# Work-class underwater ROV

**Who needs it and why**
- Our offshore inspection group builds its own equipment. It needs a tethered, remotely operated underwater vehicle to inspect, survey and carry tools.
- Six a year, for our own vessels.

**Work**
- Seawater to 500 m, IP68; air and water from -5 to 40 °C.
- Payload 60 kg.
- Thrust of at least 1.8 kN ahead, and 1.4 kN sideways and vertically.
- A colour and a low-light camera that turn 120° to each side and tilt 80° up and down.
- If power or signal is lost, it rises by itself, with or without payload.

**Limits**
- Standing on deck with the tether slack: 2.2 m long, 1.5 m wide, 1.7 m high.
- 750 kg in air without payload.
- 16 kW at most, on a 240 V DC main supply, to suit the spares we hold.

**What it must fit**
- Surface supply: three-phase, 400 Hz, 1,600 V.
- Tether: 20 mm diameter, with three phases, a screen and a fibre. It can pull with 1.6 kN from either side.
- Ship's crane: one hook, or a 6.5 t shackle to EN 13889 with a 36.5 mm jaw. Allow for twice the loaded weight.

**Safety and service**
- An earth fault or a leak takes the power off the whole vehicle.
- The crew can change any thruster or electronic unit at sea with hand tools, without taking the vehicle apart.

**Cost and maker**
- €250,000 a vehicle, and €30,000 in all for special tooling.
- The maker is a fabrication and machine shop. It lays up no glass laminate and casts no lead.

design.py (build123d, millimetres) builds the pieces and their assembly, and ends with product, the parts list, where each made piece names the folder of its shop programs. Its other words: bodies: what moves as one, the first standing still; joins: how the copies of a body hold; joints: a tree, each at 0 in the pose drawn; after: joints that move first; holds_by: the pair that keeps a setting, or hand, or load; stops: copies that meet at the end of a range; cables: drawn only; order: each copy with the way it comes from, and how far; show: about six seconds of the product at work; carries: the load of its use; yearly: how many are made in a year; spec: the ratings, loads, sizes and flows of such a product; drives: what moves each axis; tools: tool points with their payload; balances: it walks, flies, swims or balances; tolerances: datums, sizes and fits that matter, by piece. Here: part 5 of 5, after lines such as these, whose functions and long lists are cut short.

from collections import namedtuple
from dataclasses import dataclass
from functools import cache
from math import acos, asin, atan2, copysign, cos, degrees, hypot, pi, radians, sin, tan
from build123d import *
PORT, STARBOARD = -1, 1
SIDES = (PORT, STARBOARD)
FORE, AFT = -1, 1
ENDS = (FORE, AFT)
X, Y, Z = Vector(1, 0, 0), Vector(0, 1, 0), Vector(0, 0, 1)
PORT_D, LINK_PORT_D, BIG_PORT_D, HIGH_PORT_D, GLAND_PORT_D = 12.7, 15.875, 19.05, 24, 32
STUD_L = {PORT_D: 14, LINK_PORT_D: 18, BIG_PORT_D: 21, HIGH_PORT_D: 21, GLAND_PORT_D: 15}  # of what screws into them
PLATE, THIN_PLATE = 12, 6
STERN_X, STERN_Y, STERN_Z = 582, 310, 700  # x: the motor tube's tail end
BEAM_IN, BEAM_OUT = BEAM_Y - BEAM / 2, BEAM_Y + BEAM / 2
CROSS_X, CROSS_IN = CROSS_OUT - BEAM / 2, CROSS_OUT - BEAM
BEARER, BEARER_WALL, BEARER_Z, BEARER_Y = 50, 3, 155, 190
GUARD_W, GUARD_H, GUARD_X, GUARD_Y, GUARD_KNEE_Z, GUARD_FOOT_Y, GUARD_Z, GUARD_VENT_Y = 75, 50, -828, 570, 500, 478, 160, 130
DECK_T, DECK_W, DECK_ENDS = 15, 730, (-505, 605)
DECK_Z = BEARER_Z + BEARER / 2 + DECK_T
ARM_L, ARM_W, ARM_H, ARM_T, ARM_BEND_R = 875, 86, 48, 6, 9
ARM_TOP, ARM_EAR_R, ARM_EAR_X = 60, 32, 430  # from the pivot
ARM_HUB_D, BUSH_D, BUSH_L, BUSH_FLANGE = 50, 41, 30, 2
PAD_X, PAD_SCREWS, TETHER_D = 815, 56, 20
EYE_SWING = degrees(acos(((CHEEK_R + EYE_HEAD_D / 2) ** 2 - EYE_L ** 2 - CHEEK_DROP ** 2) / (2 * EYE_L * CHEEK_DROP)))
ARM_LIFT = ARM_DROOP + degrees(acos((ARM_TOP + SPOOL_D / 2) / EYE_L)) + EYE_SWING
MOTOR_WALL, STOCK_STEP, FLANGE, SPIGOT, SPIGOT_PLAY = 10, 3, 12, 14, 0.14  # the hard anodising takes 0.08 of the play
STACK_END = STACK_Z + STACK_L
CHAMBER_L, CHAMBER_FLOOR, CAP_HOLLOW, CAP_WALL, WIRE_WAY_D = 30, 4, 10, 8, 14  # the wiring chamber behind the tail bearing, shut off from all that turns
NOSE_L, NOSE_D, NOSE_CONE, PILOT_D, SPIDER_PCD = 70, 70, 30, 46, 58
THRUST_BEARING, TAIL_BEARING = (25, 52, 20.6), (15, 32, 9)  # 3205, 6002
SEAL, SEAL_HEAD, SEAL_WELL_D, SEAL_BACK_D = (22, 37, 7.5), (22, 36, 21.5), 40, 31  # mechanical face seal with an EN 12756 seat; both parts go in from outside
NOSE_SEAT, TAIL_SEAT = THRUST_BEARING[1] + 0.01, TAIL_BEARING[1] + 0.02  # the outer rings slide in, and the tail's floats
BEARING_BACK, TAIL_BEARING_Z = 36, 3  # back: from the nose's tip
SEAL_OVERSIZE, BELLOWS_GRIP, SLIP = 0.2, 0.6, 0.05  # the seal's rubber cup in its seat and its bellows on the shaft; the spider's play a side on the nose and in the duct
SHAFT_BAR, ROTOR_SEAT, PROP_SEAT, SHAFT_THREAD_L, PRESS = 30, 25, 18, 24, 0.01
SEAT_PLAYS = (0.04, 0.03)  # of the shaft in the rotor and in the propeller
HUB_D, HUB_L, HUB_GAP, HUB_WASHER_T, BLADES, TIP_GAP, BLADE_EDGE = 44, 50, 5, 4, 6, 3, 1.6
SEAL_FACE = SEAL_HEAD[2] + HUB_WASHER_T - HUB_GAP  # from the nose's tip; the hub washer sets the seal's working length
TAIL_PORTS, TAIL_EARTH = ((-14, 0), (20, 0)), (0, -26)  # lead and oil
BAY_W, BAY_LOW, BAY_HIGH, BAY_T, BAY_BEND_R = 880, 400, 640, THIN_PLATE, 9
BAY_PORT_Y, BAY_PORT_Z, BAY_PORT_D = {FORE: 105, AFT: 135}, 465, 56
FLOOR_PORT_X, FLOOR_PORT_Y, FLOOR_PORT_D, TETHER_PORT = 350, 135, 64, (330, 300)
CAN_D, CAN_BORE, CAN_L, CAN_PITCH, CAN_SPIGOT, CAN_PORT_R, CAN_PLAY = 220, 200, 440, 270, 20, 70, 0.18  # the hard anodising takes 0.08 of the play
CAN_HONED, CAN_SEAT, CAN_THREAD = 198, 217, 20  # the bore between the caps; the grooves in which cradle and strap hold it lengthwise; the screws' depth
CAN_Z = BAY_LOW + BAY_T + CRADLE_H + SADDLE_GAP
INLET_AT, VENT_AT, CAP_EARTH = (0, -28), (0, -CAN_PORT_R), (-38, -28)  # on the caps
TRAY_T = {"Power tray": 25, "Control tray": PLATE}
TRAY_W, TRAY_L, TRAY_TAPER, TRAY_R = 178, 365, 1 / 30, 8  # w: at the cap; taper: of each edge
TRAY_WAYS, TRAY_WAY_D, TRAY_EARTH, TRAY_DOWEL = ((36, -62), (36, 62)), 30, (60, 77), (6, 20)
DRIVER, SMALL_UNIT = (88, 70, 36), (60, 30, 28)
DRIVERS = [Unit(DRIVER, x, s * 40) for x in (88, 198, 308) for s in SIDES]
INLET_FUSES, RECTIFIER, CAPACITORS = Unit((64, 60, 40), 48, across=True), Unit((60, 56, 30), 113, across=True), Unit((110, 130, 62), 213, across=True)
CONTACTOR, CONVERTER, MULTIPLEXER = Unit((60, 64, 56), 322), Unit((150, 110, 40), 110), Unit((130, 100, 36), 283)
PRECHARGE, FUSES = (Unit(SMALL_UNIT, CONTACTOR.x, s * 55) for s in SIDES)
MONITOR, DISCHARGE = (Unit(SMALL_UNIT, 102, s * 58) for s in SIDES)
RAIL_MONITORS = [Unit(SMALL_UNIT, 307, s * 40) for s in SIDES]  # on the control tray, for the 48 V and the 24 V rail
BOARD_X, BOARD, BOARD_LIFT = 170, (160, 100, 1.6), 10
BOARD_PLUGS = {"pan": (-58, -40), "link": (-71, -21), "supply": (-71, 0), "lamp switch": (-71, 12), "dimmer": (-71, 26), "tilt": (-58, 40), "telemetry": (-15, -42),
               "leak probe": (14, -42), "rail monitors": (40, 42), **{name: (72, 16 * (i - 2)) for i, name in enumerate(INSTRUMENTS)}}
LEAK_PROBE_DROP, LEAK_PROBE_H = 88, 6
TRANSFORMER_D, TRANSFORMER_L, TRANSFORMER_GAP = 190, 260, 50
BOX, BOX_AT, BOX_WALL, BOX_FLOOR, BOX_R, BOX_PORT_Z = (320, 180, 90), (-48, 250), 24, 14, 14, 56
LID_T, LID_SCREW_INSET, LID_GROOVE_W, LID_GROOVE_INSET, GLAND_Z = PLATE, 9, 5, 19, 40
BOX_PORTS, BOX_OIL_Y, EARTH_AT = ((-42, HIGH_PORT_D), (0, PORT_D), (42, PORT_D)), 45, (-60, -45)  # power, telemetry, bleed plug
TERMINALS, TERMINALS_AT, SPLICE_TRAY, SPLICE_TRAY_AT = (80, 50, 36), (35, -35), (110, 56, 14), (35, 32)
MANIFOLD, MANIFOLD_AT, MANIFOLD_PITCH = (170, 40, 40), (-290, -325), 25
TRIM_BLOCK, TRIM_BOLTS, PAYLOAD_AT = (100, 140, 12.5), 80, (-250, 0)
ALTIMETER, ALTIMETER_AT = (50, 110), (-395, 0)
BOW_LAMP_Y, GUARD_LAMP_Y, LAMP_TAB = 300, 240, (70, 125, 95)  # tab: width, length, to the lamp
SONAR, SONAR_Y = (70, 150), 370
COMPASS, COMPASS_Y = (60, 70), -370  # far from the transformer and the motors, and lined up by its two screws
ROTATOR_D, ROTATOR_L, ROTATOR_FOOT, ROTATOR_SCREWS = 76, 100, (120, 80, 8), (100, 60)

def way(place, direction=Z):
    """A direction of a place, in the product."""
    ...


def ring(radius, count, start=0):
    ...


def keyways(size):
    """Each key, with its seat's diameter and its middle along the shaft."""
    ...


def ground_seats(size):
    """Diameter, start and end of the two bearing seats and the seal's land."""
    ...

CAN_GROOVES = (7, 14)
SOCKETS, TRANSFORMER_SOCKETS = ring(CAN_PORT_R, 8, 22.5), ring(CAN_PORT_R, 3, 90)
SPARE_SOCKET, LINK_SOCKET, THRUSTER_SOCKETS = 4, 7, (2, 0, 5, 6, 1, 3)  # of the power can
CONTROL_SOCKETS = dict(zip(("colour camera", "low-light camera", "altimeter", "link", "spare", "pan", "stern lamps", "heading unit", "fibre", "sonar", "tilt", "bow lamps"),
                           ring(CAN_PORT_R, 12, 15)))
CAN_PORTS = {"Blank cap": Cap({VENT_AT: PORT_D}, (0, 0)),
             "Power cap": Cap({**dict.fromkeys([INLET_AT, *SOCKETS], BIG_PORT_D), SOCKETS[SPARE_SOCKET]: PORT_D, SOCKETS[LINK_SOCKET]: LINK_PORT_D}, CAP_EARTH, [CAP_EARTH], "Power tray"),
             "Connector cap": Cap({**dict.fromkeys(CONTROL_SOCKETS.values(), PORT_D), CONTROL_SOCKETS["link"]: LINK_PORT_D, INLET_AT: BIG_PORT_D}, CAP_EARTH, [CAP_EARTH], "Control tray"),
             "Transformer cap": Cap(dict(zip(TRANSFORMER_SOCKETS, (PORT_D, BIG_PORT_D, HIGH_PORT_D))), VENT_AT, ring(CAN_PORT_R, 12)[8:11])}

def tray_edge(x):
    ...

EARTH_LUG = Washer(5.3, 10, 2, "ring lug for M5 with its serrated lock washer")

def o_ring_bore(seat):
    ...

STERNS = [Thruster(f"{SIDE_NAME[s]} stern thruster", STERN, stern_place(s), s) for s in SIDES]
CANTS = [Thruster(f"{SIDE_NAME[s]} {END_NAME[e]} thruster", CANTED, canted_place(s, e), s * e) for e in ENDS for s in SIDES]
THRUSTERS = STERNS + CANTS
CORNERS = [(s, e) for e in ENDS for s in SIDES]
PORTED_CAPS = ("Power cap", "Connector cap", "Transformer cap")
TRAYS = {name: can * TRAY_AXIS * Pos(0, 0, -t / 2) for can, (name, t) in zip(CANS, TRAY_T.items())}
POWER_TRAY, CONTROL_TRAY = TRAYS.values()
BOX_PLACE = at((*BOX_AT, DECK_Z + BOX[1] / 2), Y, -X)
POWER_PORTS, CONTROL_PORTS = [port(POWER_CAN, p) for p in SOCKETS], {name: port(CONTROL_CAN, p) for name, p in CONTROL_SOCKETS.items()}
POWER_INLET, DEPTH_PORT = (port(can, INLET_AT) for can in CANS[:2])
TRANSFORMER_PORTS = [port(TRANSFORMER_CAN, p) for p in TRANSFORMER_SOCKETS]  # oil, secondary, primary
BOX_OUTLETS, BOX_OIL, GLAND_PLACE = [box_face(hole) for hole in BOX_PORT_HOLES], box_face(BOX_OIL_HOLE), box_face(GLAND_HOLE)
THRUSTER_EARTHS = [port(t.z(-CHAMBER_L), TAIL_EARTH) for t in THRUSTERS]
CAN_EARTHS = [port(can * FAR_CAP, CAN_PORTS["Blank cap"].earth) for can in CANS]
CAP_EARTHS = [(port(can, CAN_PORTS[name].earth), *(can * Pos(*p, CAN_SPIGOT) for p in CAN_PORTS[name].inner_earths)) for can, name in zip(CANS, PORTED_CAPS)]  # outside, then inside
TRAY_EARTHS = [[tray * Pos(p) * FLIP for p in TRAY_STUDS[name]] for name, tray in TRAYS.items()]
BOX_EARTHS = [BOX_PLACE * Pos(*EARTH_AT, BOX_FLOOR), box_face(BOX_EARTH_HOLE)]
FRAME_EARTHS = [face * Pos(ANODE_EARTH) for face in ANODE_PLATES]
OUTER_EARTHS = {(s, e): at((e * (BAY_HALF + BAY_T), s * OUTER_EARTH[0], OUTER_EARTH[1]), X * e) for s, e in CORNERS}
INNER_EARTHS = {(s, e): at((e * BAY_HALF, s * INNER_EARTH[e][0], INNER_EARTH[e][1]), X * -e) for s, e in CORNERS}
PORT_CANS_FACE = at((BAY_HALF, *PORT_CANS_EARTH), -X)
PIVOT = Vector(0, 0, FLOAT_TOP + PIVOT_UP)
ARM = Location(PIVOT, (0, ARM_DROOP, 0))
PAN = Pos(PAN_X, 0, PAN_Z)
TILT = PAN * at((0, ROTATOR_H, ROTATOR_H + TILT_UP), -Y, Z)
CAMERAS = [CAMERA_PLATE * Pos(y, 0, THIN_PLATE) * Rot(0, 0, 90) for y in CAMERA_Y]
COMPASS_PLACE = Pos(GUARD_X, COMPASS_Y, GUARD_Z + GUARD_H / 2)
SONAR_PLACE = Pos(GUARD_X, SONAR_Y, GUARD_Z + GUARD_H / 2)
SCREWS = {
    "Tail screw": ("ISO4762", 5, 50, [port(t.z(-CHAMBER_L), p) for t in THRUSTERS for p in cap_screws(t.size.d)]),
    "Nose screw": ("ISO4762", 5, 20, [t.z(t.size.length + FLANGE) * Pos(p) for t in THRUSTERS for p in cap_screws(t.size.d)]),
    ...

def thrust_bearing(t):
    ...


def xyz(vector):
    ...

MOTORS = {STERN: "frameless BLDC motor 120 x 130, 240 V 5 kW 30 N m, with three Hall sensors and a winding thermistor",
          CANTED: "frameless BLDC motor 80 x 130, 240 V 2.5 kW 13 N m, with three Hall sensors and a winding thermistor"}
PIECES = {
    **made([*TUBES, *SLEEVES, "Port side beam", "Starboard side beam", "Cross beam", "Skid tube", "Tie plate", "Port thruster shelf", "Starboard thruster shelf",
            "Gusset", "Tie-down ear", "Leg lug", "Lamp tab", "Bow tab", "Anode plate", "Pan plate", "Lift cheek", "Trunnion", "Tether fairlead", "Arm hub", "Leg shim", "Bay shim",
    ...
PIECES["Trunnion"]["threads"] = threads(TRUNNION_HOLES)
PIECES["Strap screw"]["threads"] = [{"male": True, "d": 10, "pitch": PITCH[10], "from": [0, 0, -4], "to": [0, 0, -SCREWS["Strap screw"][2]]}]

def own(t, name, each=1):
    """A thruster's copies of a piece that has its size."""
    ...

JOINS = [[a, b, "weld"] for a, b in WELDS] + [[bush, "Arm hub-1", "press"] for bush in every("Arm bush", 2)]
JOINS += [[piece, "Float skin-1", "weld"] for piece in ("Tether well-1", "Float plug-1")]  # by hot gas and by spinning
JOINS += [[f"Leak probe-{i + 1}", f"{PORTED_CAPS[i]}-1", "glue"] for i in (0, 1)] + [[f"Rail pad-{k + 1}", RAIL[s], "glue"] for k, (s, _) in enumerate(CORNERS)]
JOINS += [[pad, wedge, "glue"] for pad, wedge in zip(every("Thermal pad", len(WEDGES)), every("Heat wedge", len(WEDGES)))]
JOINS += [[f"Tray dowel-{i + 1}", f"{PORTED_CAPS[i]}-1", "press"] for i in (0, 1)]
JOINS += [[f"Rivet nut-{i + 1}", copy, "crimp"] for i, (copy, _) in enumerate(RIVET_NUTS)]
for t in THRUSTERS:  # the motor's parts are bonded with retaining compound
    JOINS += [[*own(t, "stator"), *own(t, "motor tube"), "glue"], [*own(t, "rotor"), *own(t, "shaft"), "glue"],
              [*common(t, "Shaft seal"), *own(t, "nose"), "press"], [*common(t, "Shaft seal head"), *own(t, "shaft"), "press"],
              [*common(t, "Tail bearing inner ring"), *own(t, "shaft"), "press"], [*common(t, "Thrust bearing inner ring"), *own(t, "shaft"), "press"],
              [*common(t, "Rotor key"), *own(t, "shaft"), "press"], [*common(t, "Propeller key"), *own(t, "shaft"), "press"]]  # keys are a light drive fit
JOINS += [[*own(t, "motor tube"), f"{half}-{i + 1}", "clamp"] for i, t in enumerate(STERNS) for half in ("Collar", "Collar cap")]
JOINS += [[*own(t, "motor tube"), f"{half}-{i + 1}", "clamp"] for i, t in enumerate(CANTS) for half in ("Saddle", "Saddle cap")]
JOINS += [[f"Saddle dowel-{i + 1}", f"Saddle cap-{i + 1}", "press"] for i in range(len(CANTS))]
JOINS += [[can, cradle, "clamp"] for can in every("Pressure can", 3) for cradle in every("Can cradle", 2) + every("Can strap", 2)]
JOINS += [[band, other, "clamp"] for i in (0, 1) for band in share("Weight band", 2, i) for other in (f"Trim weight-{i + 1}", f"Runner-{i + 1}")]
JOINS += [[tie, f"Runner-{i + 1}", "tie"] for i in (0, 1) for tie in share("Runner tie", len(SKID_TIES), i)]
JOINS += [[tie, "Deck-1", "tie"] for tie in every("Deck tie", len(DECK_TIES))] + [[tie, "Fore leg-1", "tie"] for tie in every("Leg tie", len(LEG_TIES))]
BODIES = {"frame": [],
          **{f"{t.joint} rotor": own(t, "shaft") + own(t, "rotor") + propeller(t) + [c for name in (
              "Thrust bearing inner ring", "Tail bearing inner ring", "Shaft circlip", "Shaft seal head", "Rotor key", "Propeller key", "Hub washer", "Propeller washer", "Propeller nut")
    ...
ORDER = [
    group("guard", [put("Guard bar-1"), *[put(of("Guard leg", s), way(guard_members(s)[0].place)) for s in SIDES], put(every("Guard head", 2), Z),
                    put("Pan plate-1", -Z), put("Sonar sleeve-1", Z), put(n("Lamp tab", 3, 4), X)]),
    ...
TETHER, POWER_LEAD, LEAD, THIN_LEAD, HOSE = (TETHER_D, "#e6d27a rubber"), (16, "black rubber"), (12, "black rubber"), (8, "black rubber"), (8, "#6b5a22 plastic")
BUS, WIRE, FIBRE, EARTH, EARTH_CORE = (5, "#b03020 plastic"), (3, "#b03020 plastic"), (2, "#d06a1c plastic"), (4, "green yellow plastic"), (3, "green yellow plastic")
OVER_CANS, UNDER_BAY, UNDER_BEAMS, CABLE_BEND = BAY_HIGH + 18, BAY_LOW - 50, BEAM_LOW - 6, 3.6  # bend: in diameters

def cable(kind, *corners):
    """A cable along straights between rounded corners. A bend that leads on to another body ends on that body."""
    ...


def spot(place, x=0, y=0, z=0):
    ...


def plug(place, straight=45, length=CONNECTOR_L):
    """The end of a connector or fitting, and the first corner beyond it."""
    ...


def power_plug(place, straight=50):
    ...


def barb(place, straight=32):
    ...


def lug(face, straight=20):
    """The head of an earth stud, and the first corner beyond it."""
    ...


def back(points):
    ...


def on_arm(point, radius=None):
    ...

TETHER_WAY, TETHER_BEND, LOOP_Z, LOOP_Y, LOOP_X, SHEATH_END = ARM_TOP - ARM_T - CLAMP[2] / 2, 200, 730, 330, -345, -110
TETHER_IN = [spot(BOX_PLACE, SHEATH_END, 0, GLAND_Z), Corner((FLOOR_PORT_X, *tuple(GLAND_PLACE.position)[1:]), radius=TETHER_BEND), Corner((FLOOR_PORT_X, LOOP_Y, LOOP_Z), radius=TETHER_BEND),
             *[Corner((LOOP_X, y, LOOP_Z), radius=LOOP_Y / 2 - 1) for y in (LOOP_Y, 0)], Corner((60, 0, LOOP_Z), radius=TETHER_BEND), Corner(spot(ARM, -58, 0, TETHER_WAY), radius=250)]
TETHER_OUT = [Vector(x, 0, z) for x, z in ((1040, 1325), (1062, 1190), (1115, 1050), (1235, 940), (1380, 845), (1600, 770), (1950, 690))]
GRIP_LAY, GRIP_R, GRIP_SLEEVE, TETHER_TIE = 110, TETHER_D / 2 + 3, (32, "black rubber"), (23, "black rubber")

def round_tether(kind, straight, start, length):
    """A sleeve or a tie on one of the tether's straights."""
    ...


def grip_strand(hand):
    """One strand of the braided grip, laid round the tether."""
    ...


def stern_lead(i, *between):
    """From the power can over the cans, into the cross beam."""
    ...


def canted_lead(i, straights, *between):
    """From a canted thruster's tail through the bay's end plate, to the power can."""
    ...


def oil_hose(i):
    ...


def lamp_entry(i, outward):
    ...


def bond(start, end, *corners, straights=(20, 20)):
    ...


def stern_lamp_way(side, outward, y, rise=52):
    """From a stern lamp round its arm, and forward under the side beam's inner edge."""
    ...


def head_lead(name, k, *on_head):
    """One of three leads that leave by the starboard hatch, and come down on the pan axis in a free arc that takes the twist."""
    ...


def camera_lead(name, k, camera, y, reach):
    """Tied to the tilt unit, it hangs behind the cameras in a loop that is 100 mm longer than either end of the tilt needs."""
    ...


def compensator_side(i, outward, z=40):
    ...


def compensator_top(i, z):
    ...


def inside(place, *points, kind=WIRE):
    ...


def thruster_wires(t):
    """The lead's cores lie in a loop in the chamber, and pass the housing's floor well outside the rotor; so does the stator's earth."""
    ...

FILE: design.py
def inner_end(cap, point):
    """Of a connector, in the tray's coordinates."""
    return Vector(STUD_L[cap.ports[point]] - FLANGE - CAN_SPIGOT, point[0], point[1] + TRAY_T[cap.tray] / 2)


def can_wire(cap, point, points, kind):
    start = inner_end(cap, point)
    return inside(TRAYS[cap.tray], start, (12, start.Y, start.Z), *points, kind=kind)


def power_wire(socket, *points, kind=WIRE):
    return can_wire(CAN_PORTS["Power cap"], SOCKETS[socket], points, kind)


def control_wire(name, *points, kind=WIRE):
    return can_wire(CAN_PORTS["Connector cap"], CONTROL_SOCKETS[name], points, kind)


def in_line(first, second, y, z, kind=WIRE):
    """In the power can, from one unit to the next along the tray."""
    return inside(POWER_TRAY, (first.end(AFT), y, z), (second.end(FORE), y, z), kind=kind)


def abreast(first, second, x, kind=WIRE):
    """Under the power tray, from a unit in the middle to one beside it."""
    side = copysign(1, second.y)
    return inside(POWER_TRAY, (x, first.side(side), UNDER_TRAY), (x, second.side(-side), UNDER_TRAY), kind=kind)


def cap_lug(tray, side):
    """Beside the head of the earth stud inside a tray's cap."""
    return Vector(2 * EARTH_LUG.t + 2.5, CAP_EARTH[0] + 4 * side, CAP_EARTH[1] + TRAY_T[tray] / 2)


def tray_lug(tray, k):
    """Up onto the head of a tray's earth stud."""
    return [(TRAYS[tray].inverse() * Pos(p)).position for p in back(lug(TRAY_EARTHS[list(TRAYS).index(tray)][k], 18))]


def onto(x, y, z):
    """Down onto a face above the tray, or up onto one under it, from the lane beyond."""
    return [(x, y, z + copysign(18, z)), (x, y, z)]

def under(unit, dx=0, dy=0):
    return onto(unit.x + dx, unit.y + dy, -unit.size[2])


def beside(unit, side, x, z):
    """Onto a unit's side, from the lane along it."""
    return [(x, unit.side(side) + side * 18, z), (x, unit.side(side), z)]


def to_board(name):
    x, y = BOARD_PLUGS[name]
    return [(BOARD_X + x, y, OVER_BOARD), (BOARD_X + x, y, BOARD_TOP)]


def through_tray(side, k, *heights):
    """Through one of a tray's two ways, at one of the places round its rim."""
    (x, y), (dx, dy) = TRAY_WAYS[side > 0], ring(9, 8)[k]
    return [(x + dx, y + side * dy, z) for z in heights]


def in_box(*points, kind=WIRE):
    return inside(BOX_PLACE, *points, kind=kind)


POWER_T, CONTROL_T = TRAY_T.values()
BOARD_TOP, DRIVER_TOP, DRIVER_FRONT = CONTROL_T + BOARD_LIFT + BOARD[2], POWER_T + DRIVER[2], DRIVERS[0].end(FORE)
LOOM_Z, FORE_LANE = CAN_Z + 10, -FLOOR_PORT_X
OVER_TRAY, UNDER_TRAY, OVER_BOARD, TRAY_END, DATA_Y = POWER_T + 20, -20, BOARD_TOP + 30, TRAY_L + 11, 69  # lanes
INLET, DEPTH_END = (inner_end(CAN_PORTS[name], INLET_AT) for name in PORTED_CAPS[:2])
CORES = ring(4.5, 4, -45)  # of a power connector; the last is earth
BOX_INLET, TERMINAL_TOP, BOX_LUG = BOX[0] / 2 - STUD_L[HIGH_PORT_D], BOX_FLOOR + TERMINALS[2], BOX_FLOOR + 2 * EARTH_LUG.t + SCREWS["Earth stud"][1]
CABLES = [
    # The tether runs on to the surface; its free end and the grip on it go with the arm
    cable(TETHER, *TETHER_IN, on_arm(spot(ARM, ARM_L, 0, TETHER_WAY)), *[on_arm(p, 120) for p in TETHER_OUT]),
    cable((7, "#7d8796 rubber"), *map(on_arm, (spot(ARM, PAD_X + 22, 0, ARM_TOP + 14), spot(ARM, ARM_L + 25, -14, ARM_TOP + 6), TETHER_OUT[1] - Y * 14))),
    grip_strand(1), grip_strand(-1), round_tether(GRIP_SLEEVE, TETHER_OUT[-2:], 0, 280),
    round_tether(TETHER_TIE, TETHER_OUT[:2], 80, 6), round_tether(TETHER_TIE, (spot(ARM, ARM_L, 0, TETHER_WAY), TETHER_OUT[0]), 40, 6),
    # between the housings
    cable(LEAD, *power_plug(BOX_OUTLETS[0], 75), (FORE_LANE + 12, FLOOR_PORT_Y - 10, 300), (FORE_LANE + 12, FLOOR_PORT_Y - 10, BAY_LOW + 25), *back(power_plug(TRANSFORMER_PORTS[2]))),
    cable(POWER_LEAD, *power_plug(TRANSFORMER_PORTS[1], 63), *back(power_plug(POWER_INLET, 63))),
    cable(THIN_LEAD, *plug(BOX_OUTLETS[1], 60), (FORE_LANE + 8, FLOOR_PORT_Y + 18, UNDER_BAY), (FORE_LANE + 8, FLOOR_PORT_Y + 18, BAY_LOW + 30), *back(plug(CONTROL_PORTS["fibre"], 40))),
    cable(THIN_LEAD, *plug(POWER_PORTS[LINK_SOCKET], 36), *back(plug(CONTROL_PORTS["link"], 36))),
    # thrusters
    stern_lead(0, (0, -STERN_Y + TAIL_PORTS[0][0])), stern_lead(1, (60, -205), (200, STERN_Y + TAIL_PORTS[0][0])),
    canted_lead(0, (362, 58), (-362, 30, BAY_LOW + 28), (-362, -200, BAY_LOW + 28)), canted_lead(1, (340, 53)),
    canted_lead(2, (FLOOR_PORT_X, 50), (FLOOR_PORT_X, BAY_PORT_Y[AFT], OVER_CANS + 20), (-100, -243, OVER_CANS + 20), (-337, -243, OVER_CANS + 20)),
    canted_lead(3, (FLOOR_PORT_X, 70), (FLOOR_PORT_X, -BAY_PORT_Y[AFT], OVER_CANS), (60, -335, OVER_CANS), (-357, -335, OVER_CANS)),
    # lamps
    cable(THIN_LEAD, *plug(CONTROL_PORTS["bow lamps"], 88), (-362, STERN_Y, STERN_Z + 20), (-640, STERN_Y, STERN_Z + 20), (-720, BOW_LAMP_Y, 600), *back(lamp_entry(1, -Z))),
    cable(THIN_LEAD, lamp_entry(1, -Y)[0], lamp_entry(0, Y)[0]),
    cable(THIN_LEAD, *lamp_entry(0, -Z), (GUARD_X, -GUARD_Y + 40, 540), (GUARD_X, -GUARD_FOOT_Y, 320), *back(lamp_entry(2, Z))),
    cable(THIN_LEAD, *lamp_entry(2, Y), *[(GUARD_X + GUARD_W / 2 + 18, s * 110, GUARD_Z + GUARD_H) for s in SIDES], *back(lamp_entry(3, -Y))),
    cable(THIN_LEAD, *plug(CONTROL_PORTS["stern lamps"], 36), (-310, 165, 540), (-290, 165, BAY_HIGH), (FLOOR_PORT_X - 32, 165, BAY_HIGH), (FLOOR_PORT_X - 32, BAY_PORT_Y[AFT] - 14, BAY_PORT_Z - 12),
          (CROSS_IN + 35, BAY_PORT_Y[AFT] - 14, BAY_PORT_Z - 12), (CROSS_IN + 35, BEAM_IN - 19, BAY_PORT_Z - 50), (CROSS_IN + 35, BEAM_IN - 19, UNDER_BEAMS - 14),
          *back(stern_lamp_way(STARBOARD, Y - Z, BEAM_IN - 19, 30))),
    cable(THIN_LEAD, *stern_lamp_way(STARBOARD, Y, BEAM_IN - 8), *[(CROSS_IN + 8, -s * (BEAM_IN - 8), UNDER_BEAMS) for s in SIDES], *back(stern_lamp_way(PORT, -Y, BEAM_IN - 8))),
    # sonar and heading unit, through the starboard hatch; altimeter and level sensors; the camera head
    cable(THIN_LEAD, *plug(CONTROL_PORTS["sonar"], 170), (-700, SONAR_Y, 230), spot(SONAR_PLACE, SONAR[0] / 2 - 4, 0, 45)),
    cable(THIN_LEAD, *plug(CONTROL_PORTS["heading unit"], 170), (-550, 240, 215), (-550, -200, 215), (-700, COMPASS_Y, 225), spot(COMPASS_PLACE, COMPASS[0] / 2, 0, 40)),
    cable(THIN_LEAD, *plug(CONTROL_PORTS["altimeter"], 60), (FORE_LANE + 10, 150, 600), (FORE_LANE - 16, FLOOR_PORT_Y + 3, 500), (FORE_LANE - 16, FLOOR_PORT_Y + 3, UNDER_BAY + 15), (*ALTIMETER_AT, UNDER_BAY - 10),
          (*ALTIMETER_AT, DECK_Z + ALTIMETER[1] - DECK_T - 10)),
    cable(THIN_LEAD, (ALTIMETER_AT[0], ALTIMETER_AT[1] - ALTIMETER[0] / 2, DECK_Z + 40), (ALTIMETER_AT[0], -175, DECK_Z + 40),
          *back(compensator_side(1, (Y - X).normalized()))),  # round the payload's place
    cable(THIN_LEAD, *compensator_side(1, X), (300, BEARER_Y - 30, DECK_Z + 20), *back(compensator_side(0, -X))),
    cable(THIN_LEAD, *plug(CONTROL_PORTS["pan"], 150), (-540, 190, 260), spot(PAN, 90, 0, 55), spot(PAN, ROTATOR_D / 2, 0, 55)),
    head_lead("tilt", -1, ("yoke", spot(TILT, ROTATOR_D / 2, 0, 45), -Z)),
    camera_lead("colour camera", 0, CAMERAS[1], 45, 160), camera_lead("low-light camera", 1, CAMERAS[0], 25, 135),
    # earth, which also joins what is held in plastic or paint to the anodes
    bond(BOX_EARTHS[1], OUTER_EARTHS[STARBOARD, FORE], (-235, 200, BAY_LOW - 15), (-426, 200, BAY_LOW - 15)),
    bond(FRAME_EARTHS[0], INNER_EARTHS[PORT, AFT], (313, -340, 600), straights=(20, 18)),
    bond(FRAME_EARTHS[1], OUTER_EARTHS[PORT, FORE], (-538, -113, 240), (-428, -80, 290)),
    *[bond(THRUSTER_EARTHS[2 + i], OUTER_EARTHS[-s, e], lug(THRUSTER_EARTHS[2 + i], 52)[1] - X * e * 60, straights=(52, 45)) for i, (s, e) in enumerate(CORNERS)],
    *[bond(THRUSTER_EARTHS[i], INNER_EARTHS[s, AFT], straights=(165, 18)) for i, s in enumerate(SIDES)],
    *[bond(face, stud_face, straights=pair) for face, stud_face, pair in zip(CAN_EARTHS, (PORT_CANS_FACE, INNER_EARTHS[STARBOARD, AFT], PORT_CANS_FACE), ((60, 30), (129, 18), (30, 90)))],
    *[bond(faces[0], INNER_EARTHS[s, FORE], straights=(straight, 16)) for faces, s, straight in zip(CAP_EARTHS, (PORT, STARBOARD, PORT), (136, 140, 60))],
    # oil
    *[oil_hose(i) for i in range(len(THRUSTERS))],
    cable(HOSE, *compensator_side(1, -X, 60), (-225, -210, DECK_Z + 20), (MANIFOLD_AT[0], -210, DECK_Z + 20), (MANIFOLD_AT[0], MANIFOLD_AT[1] + MANIFOLD[1] / 2, DECK_Z + 20)),
    cable(HOSE, *compensator_side(0, Y, 60), (380, 390, 330), (250, 345, 330), *back(barb(BOX_OIL, 40))),
    cable(HOSE, *compensator_top(0, UNDER_BAY - 5), (470, 60, UNDER_BAY - 5), (0, FLOOR_PORT_Y, UNDER_BAY - 5), (0, FLOOR_PORT_Y, BAY_HIGH - 20), (-100, 100, OVER_CANS), (-330, 60, OVER_CANS),
          *back(barb(TRANSFORMER_PORTS[0], 68))),
    *[wire for t in THRUSTERS for wire in thruster_wires(t)],
    # in the power can: three phases by their fuses to the rectifier, then plus and minus from unit to unit, with the fuse in the plus
    *[inside(POWER_TRAY, INLET + (0, y, z), (INLET_FUSES.end(FORE), y, INLET.Z + z), kind=BUS) for y, z in CORES[:3]],
    *[in_line(INLET_FUSES, RECTIFIER, y, UNDER_TRAY, BUS) for y in (-18, 0, 18)], *[in_line(RECTIFIER, CAPACITORS, s * 20, UNDER_TRAY, BUS) for s in SIDES],
    in_line(CAPACITORS, FUSES, 47, UNDER_TRAY, BUS), in_line(CAPACITORS, CONTACTOR, -20, UNDER_TRAY, BUS), abreast(CONTACTOR, FUSES, CONTACTOR.x, BUS),
    *[inside(POWER_TRAY, (CONTACTOR.end(AFT), s * y, UNDER_TRAY), (TRAY_END, s * y, UNDER_TRAY), (TRAY_END, s * y, OVER_TRAY), (DRIVERS[-1].end(AFT), s * y, OVER_TRAY), kind=BUS)
      for s in SIDES for y in (14, 22)],
    *[in_line(a, b, a.y + s * 10, OVER_TRAY, BUS) for a, b in zip(DRIVERS, DRIVERS[2:]) for s in SIDES],
    *[wire for s, (near, middle, far) in zip(SIDES, ((3, 2, 5), (0, 1, 6))) for wire in (
        power_wire(near, (DRIVER_FRONT, s * 62, OVER_TRAY)),
        power_wire(middle, *onto(DRIVERS[2].x, s * 27, DRIVER_TOP)),
        power_wire(far, *through_tray(s, 5, -52, DRIVER_TOP + 18), *onto(DRIVERS[4].x, s * 53, DRIVER_TOP)))],
    # the precharge relay across the contactor; the discharge relay's coil on two phases; its resistor, and the monitor, across the bank
    *[abreast(CONTACTOR, PRECHARGE, CONTACTOR.x + e * 12) for e in ENDS], *[abreast(RECTIFIER, DISCHARGE, RECTIFIER.x + e * 8) for e in ENDS],
    *[in_line(unit, CAPACITORS, copysign(49, unit.y), z) for unit in (MONITOR, DISCHARGE) for z in (-12, UNDER_TRAY)],
    # the link lead's cores: the converter's supply; the contactor's coil and mirror contact, and on to the relay's coil; the trip loop;
    # and the data, which run on through all six drivers to the insulation monitor
    power_wire(LINK_SOCKET, (50, 62, -38), *under(FUSES, 0, 7)),
    power_wire(LINK_SOCKET, (45, 68, -46), (CONTACTOR.x - 18, 62, -50), (CONTACTOR.x - 18, CONTACTOR.side(STARBOARD), -50)),
    inside(POWER_TRAY, (CONTACTOR.x, CONTACTOR.side(PORT), -46), *under(PRECHARGE)),
    power_wire(LINK_SOCKET, (40, 45, -50), *under(MONITOR, -15, 6)),
    power_wire(LINK_SOCKET, *through_tray(STARBOARD, 3, -14, POWER_T + 12), (DRIVER_FRONT, DATA_Y, POWER_T + 12)),
    *[in_line(a, b, copysign(DATA_Y, a.y), OVER_TRAY + 10) for a, b in zip(DRIVERS, DRIVERS[2:])],
    inside(POWER_TRAY, *back(onto(DRIVERS[-1].x + 30, 20, DRIVER_TOP)), *onto(DRIVERS[-1].x + 30, -20, DRIVER_TOP)),
    inside(POWER_TRAY, (DRIVER_FRONT, -DATA_Y, POWER_T + 10), *through_tray(PORT, 3, POWER_T + 10, -14), (MONITOR.end(FORE), -62, -14)),
    inside(POWER_TRAY, *back(under(MONITOR, 15, 6)), *[(x, 0, POWER_T / 2 - LEAK_PROBE_DROP) for x in (60, LEAK_PROBE_H)]),
    # earth in both dry cans: the inlet's or the link's core to the cap, the cap to the tray, and there the monitor and the link's other end
    inside(POWER_TRAY, INLET + (0, *CORES[3]), (cap_lug("Power tray", 1).X, CORES[3][0], INLET.Z + CORES[3][1]), cap_lug("Power tray", 1), kind=EARTH_CORE),
    control_wire("link", *through_tray(PORT, 5, 60, -28), cap_lug("Control tray", -1), kind=EARTH_CORE),
    *[inside(place, cap_lug(name, -1), *tray_lug(name, 0), kind=EARTH_CORE) for name, place in TRAYS.items()],
    inside(POWER_TRAY, *back(under(MONITOR, 0, -6)), (70, -70, -46), *tray_lug("Power tray", 0), kind=EARTH_CORE),
    power_wire(LINK_SOCKET, *tray_lug("Power tray", 1), kind=EARTH_CORE),
    # in the control can: each instrument's supply from the board, and its signals to the multiplexer
    *[control_wire(name, *to_board(name)) for name in ("colour camera", "low-light camera", "altimeter", "link", "pan")],
    *[control_wire(name, *through_tray(s, k, z, OVER_BOARD), *to_board(name)) for name, s, k, z in (("heading unit", PORT, 4, -40), ("tilt", STARBOARD, 4, -40), ("sonar", STARBOARD, 5, -55))],
    *[control_wire(name, *through_tray(s, k, top, z), *beside(MULTIPLEXER, s, MULTIPLEXER.x + z, z))
      for name, s, k, top, z in (("colour camera", STARBOARD, 2, 24, -14), ("low-light camera", STARBOARD, 1, 50, -24), ("altimeter", PORT, 2, 56, -14))],
    *[control_wire(name, *under(MULTIPLEXER, 0, y)) for name, y in (("heading unit", -42), ("fibre", -20), ("sonar", 20))],
    inside(CONTROL_TRAY, DEPTH_END, (14, 0, DEPTH_END.Z), (14, 0, -54), *under(MULTIPLEXER)),
    # the lamps' supply, dimming and switch; the converter's input and its 24 V; the board's data and trip loop, and its leak probe
    *[wire for s, name in zip(SIDES, ("stern lamps", "bow lamps")) for wire in (
        control_wire(name, (45, s * 66, -36), *beside(CONVERTER, s, CONVERTER.x, -34)), control_wire(name, *through_tray(s, 3, -12, OVER_BOARD - 8), *to_board("dimmer")))],
    inside(CONTROL_TRAY, *back(to_board("lamp switch")), *through_tray(PORT, 1, OVER_BOARD, -22), *beside(CONVERTER, PORT, CONVERTER.x - 20, -22)),
    control_wire("link", *through_tray(PORT, 0, 62, -54), *under(CONVERTER, 0, -35)),
    inside(CONTROL_TRAY, (CONVERTER.end(AFT), 35, UNDER_TRAY), (MULTIPLEXER.end(FORE), 35, UNDER_TRAY)),
    inside(CONTROL_TRAY, *back(under(CONVERTER, 0, 45)), *through_tray(STARBOARD, 0, -54, OVER_BOARD), *to_board("supply")),
    inside(CONTROL_TRAY, *back(to_board("telemetry")), *[(TRAY_END, -30, z) for z in (OVER_BOARD, UNDER_TRAY)], (MULTIPLEXER.end(AFT), -30, UNDER_TRAY)),
    inside(CONTROL_TRAY, *back(to_board("leak probe")), (TRAY_END, -10, OVER_BOARD + 15), *[(x, 0, CONTROL_T / 2 - LEAK_PROBE_DROP) for x in (TRAY_END, LEAK_PROBE_H)]),
    # the rail monitors' supply and trip loop, from the board to one and on to the other, with a tap of the 48 V that reaches the board beside the lamp switch's wire
    inside(CONTROL_TRAY, *back(to_board("rail monitors")), *onto(RAIL_MONITORS[1].x, RAIL_MONITORS[1].y, CONTROL_T + SMALL_UNIT[2])),
    inside(CONTROL_TRAY, (RAIL_MONITORS[1].x, RAIL_MONITORS[1].side(PORT), CONTROL_T + 14), (RAIL_MONITORS[0].x, RAIL_MONITORS[0].side(STARBOARD), CONTROL_T + 14)),
    # in the transformer's can: both windings, and each on a stud of its own the leads' earth cores and the earth of core and screen
    *[cable(kind, spot(p, *core, -STUD_L[d]), spot(p, *core, -FLANGE - CAN_SPIGOT - TRANSFORMER_GAP))
      for p, d, kind in zip(TRANSFORMER_PORTS[1:], (BIG_PORT_D, HIGH_PORT_D), (BUS, WIRE)) for core in CORES[:3]],
    *[cable(EARTH_CORE, *(spot(p, *CORES[3], -z) for z in (STUD_L[d], 55)), *back(lug(face))) for p, d, face in zip(TRANSFORMER_PORTS[1:], (BIG_PORT_D, HIGH_PORT_D), CAP_EARTHS[2][1::2])],
    cable(EARTH_CORE, *lug(CAP_EARTHS[2][2], TRANSFORMER_GAP - EARTH_LUG.t - SCREWS["Earth stud"][1])),
    # in the termination box: the tether's phases go by the terminals, its screen to the earth stud, and its fibre by the splice tray
    *[wire for k, (y, z) in enumerate(CORES[:3]) for wire in (
        in_box((SHEATH_END, y, GLAND_Z + z), (-75, y, GLAND_Z + z), *[(x, TERMINALS_AT[1] + 14 * (1 - k), GLAND_Z) for x in (-35, TERMINALS_AT[0] - TERMINALS[0] / 2)]),
        in_box(*[(x, BOX_PORTS[0][0] + y, BOX_PORT_Z + z) for x in (BOX_INLET, 118)], *[(x, TERMINALS_AT[1] + 14 * (1 - k), GLAND_Z) for x in (95, TERMINALS_AT[0] + TERMINALS[0] / 2)]))],
    in_box((SHEATH_END, -7, GLAND_Z), (-95, -7, GLAND_Z), (*EARTH_AT, GLAND_Z), (*EARTH_AT, BOX_LUG), kind=EARTH_CORE),
    in_box(*[(x, BOX_PORTS[0][0] + CORES[3][0], BOX_PORT_Z + CORES[3][1]) for x in (BOX_INLET, 118)], (95, -56, TERMINAL_TOP + 12), (*EARTH_AT, TERMINAL_TOP + 12), (*EARTH_AT, BOX_LUG), kind=EARTH_CORE),
    in_box((SHEATH_END, 7, GLAND_Z), (-95, 7, GLAND_Z), *[(x, SPLICE_TRAY_AT[1], BOX_FLOOR + 11) for x in (-45, SPLICE_TRAY_AT[0] - SPLICE_TRAY[0] / 2)], kind=FIBRE),
    in_box((*SPLICE_TRAY_AT, BOX_FLOOR + SPLICE_TRAY[2]), *[(x, 0, BOX_PORT_Z) for x in (110, BOX[0] / 2 - STUD_L[PORT_D])], kind=FIBRE),
]


def fits(*features, side=1):
    """Each is a diameter, where it lies along the axis, its band and its roughness."""
    return {"general": "ISO 2768-mK", "features": [{"at": [side * d / 2, 0, round(z, 1)], "size": band, "ra": ra} for d, z, band, ra in features]}


def spigot_fits(bore, play, land, *grooves):
    """A spigot, which is drawn smaller than its bore by the play, and the floors of its O-ring grooves."""
    return [(bore - play, land, "js7", 1.6), *[(o_ring_bore(bore), z, "h9", 1.6) for z in grooves]]


TOLERANCES = {"Pressure can": fits(*[(CAN_BORE, z, "H8", 0.8) for z in (CAN_SPIGOT / 2, CAN_L - CAN_SPIGOT / 2)], (CAN_HONED, CAN_L / 2, "H9", 0.8)),
              **{name: fits(*spigot_fits(CAN_BORE, CAN_PLAY, 2, *CAN_GROOVES)) for name in CAN_PORTS},
              **{name: {"general": "ISO 2768-mK", "features": [{"at": [TRAY_L / 2, round(s * tray_edge(TRAY_L / 2), 2), t / 2], "place": 0.1, "ra": 1.6} for s in SIDES]} for name, t in TRAY_T.items()},
              "Arm hub": fits((BUSH_D, -BUSH_L / 2, "H8", 1.6))}
for size in MOTORS:
    spigot = spigot_fits(size.seat, SPIGOT_PLAY, 2, SPIGOT / 2)
    TOLERANCES |= {
        f"{size.name} shaft": fits(*[(d, (a + b) / 2, band, 0.4) for (d, a, b), band in zip(ground_seats(size), ("js5", "js5", "h8"))],
                                   *[(seat - play, middle, "js7", 0.8) for (_, seat, middle), play in zip(keyways(size), SEAT_PLAYS)], side=-1),
        f"{size.name} motor tube": fits(*[(size.seat, z, "H8", 0.8) for z in (STACK_END / 2, size.length - SPIGOT / 2)]),
        f"{size.name} nose": fits((NOSE_SEAT, NOSE_L - BEARING_BACK - THRUST_BEARING[2] / 2, "JS6", 0.8), (SEAL[1], NOSE_L - SEAL_FACE - SEAL[2] / 2, "H8", 1.6),
                                  (PILOT_D, NOSE_L - PLATE / 2, "h8", 1.6), *spigot_fits(size.seat, SPIGOT_PLAY, -2, -SPIGOT / 2)),
        f"{size.name} tail housing": fits((TAIL_SEAT, SPIGOT / 2, "JS7", 0.8), (size.seat, SPIGOT / 2 - CHAMBER_L, "H8", 0.8), *spigot),
        f"{size.name} tail cap": fits(*spigot),
        f"{size.name} spider": fits((PILOT_D + 2 * SLIP, PLATE / 2, "H9", 1.6)),
        **{f"{size.name} {hand}-hand propeller": fits((PROP_SEAT, HUB_L / 2, "H7", 1.6), side=-1) for hand in ("right", "left")}}

EYE_RANGE, ARM_RANGE = round(EYE_SWING, 1), round(ARM_LIFT, 1)
product = {
    "name": "Work-class underwater ROV",
    "yearly": 6,
    "pieces": PIECES,
    "bodies": BODIES,
    "joins": JOINS,
    "joints": [
        *[{"name": t.joint, "type": "hinge", "on": "frame", "moves": f"{t.joint} rotor", "at": xyz(thrust_bearing(t).position), "axis": xyz(way(t.place))} for t in THRUSTERS],
        # the stops of pan and tilt are inside their units
        {"name": "camera pan", "type": "hinge", "on": "frame", "moves": "yoke", "at": xyz((PAN * Pos(0, 0, ROTATOR_L)).position), "axis": xyz(Z), "range": [-135, 135]},
        {"name": "camera tilt", "type": "hinge", "on": "yoke", "moves": "cameras", "at": xyz((TILT * Pos(0, 0, ROTATOR_L)).position), "axis": xyz(Y), "range": [-90, 90]},
        {"name": "lift eye", "type": "hinge", "on": "frame", "moves": "lift eye", "at": xyz(PIVOT), "axis": xyz(-Y), "range": [-EYE_RANGE, EYE_RANGE], "holds_by": "load"},
        {"name": "tether arm", "type": "hinge", "on": "frame", "moves": "tether arm", "at": xyz(PIVOT), "axis": xyz(-Y), "range": [0, ARM_RANGE], "holds_by": "load",
         "after": {"lift eye": EYE_RANGE}}],
    "stops": [*[{"joint": "lift eye", "at": e * EYE_RANGE, "between": ["Lift pin-1", "Lift cheek-1"]} for e in ENDS],
              {"joint": "tether arm", "at": 0, "between": ["Tether arm-1", "Trunnion-2"]}, {"joint": "tether arm", "at": ARM_RANGE, "between": ["Tether arm-1", "Lift spool-1"]}],
    "drives": [
        *[{"joint": t.joint, "by": own(t, "stator") + own(t, "rotor"), "rated": t.size.torque, "peak": 1.5 * t.size.torque, "speed": 6 * t.size.rpm, "brake": False} for t in THRUSTERS],
        *[{"joint": f"camera {name}", "by": [f"Rotator case-{i}", f"Rotator output-{i}"], "rated": 14, "peak": 20, "speed": 20, "brake": False} for i, name in ((1, "pan"), (2, "tilt"))]],
    "tools": [{"on": "Deck-1", "at": [*PAYLOAD_AT, DECK_Z], "payload_kg": 60}],  # it replaces the trim lead; if it is of solid steel, 4 l of foam go on the trim bolts with it
    "carries": [{"on": ["Deck-1"], "newtons": 600}],
    "balances": True,
    "cables": CABLES,
    "tolerances": TOLERANCES,
    "order": ORDER,
    "show": [
        {"move": {**{t.joint: -720 * t.hand for t in CANTS}, "lift eye": 30, "tether arm": 70, "camera tilt": -45}, "seconds": 2, "steady": True},
        {"light": True, "move": {**{t.joint: -720 * t.hand for t in STERNS}, "tether arm": 20, "camera pan": 70}, "seconds": 2, "steady": True},
        {"move": {**{t.joint: 0 for t in CANTS}, "lift eye": 0, "tether arm": 0, "camera pan": 0, "camera tilt": 0}, "seconds": 2, "steady": True}],
    # The volts are those of the DC rail; tether, termination box and transformer carry 1600 V
    "spec": {"grams": 680000, "size": [2000, 1280, None], "depth_m": 500, "volts": 240, "watts": 16000, "ip": 68, "use": "vehicle, outdoor, wet", "celsius": [-5, 40],
             "loads": [{"on": "Pad eye-1", "newtons": 1600, "way": xyz(Y)}]},  # the vehicle's whole side thrust against the tether
}
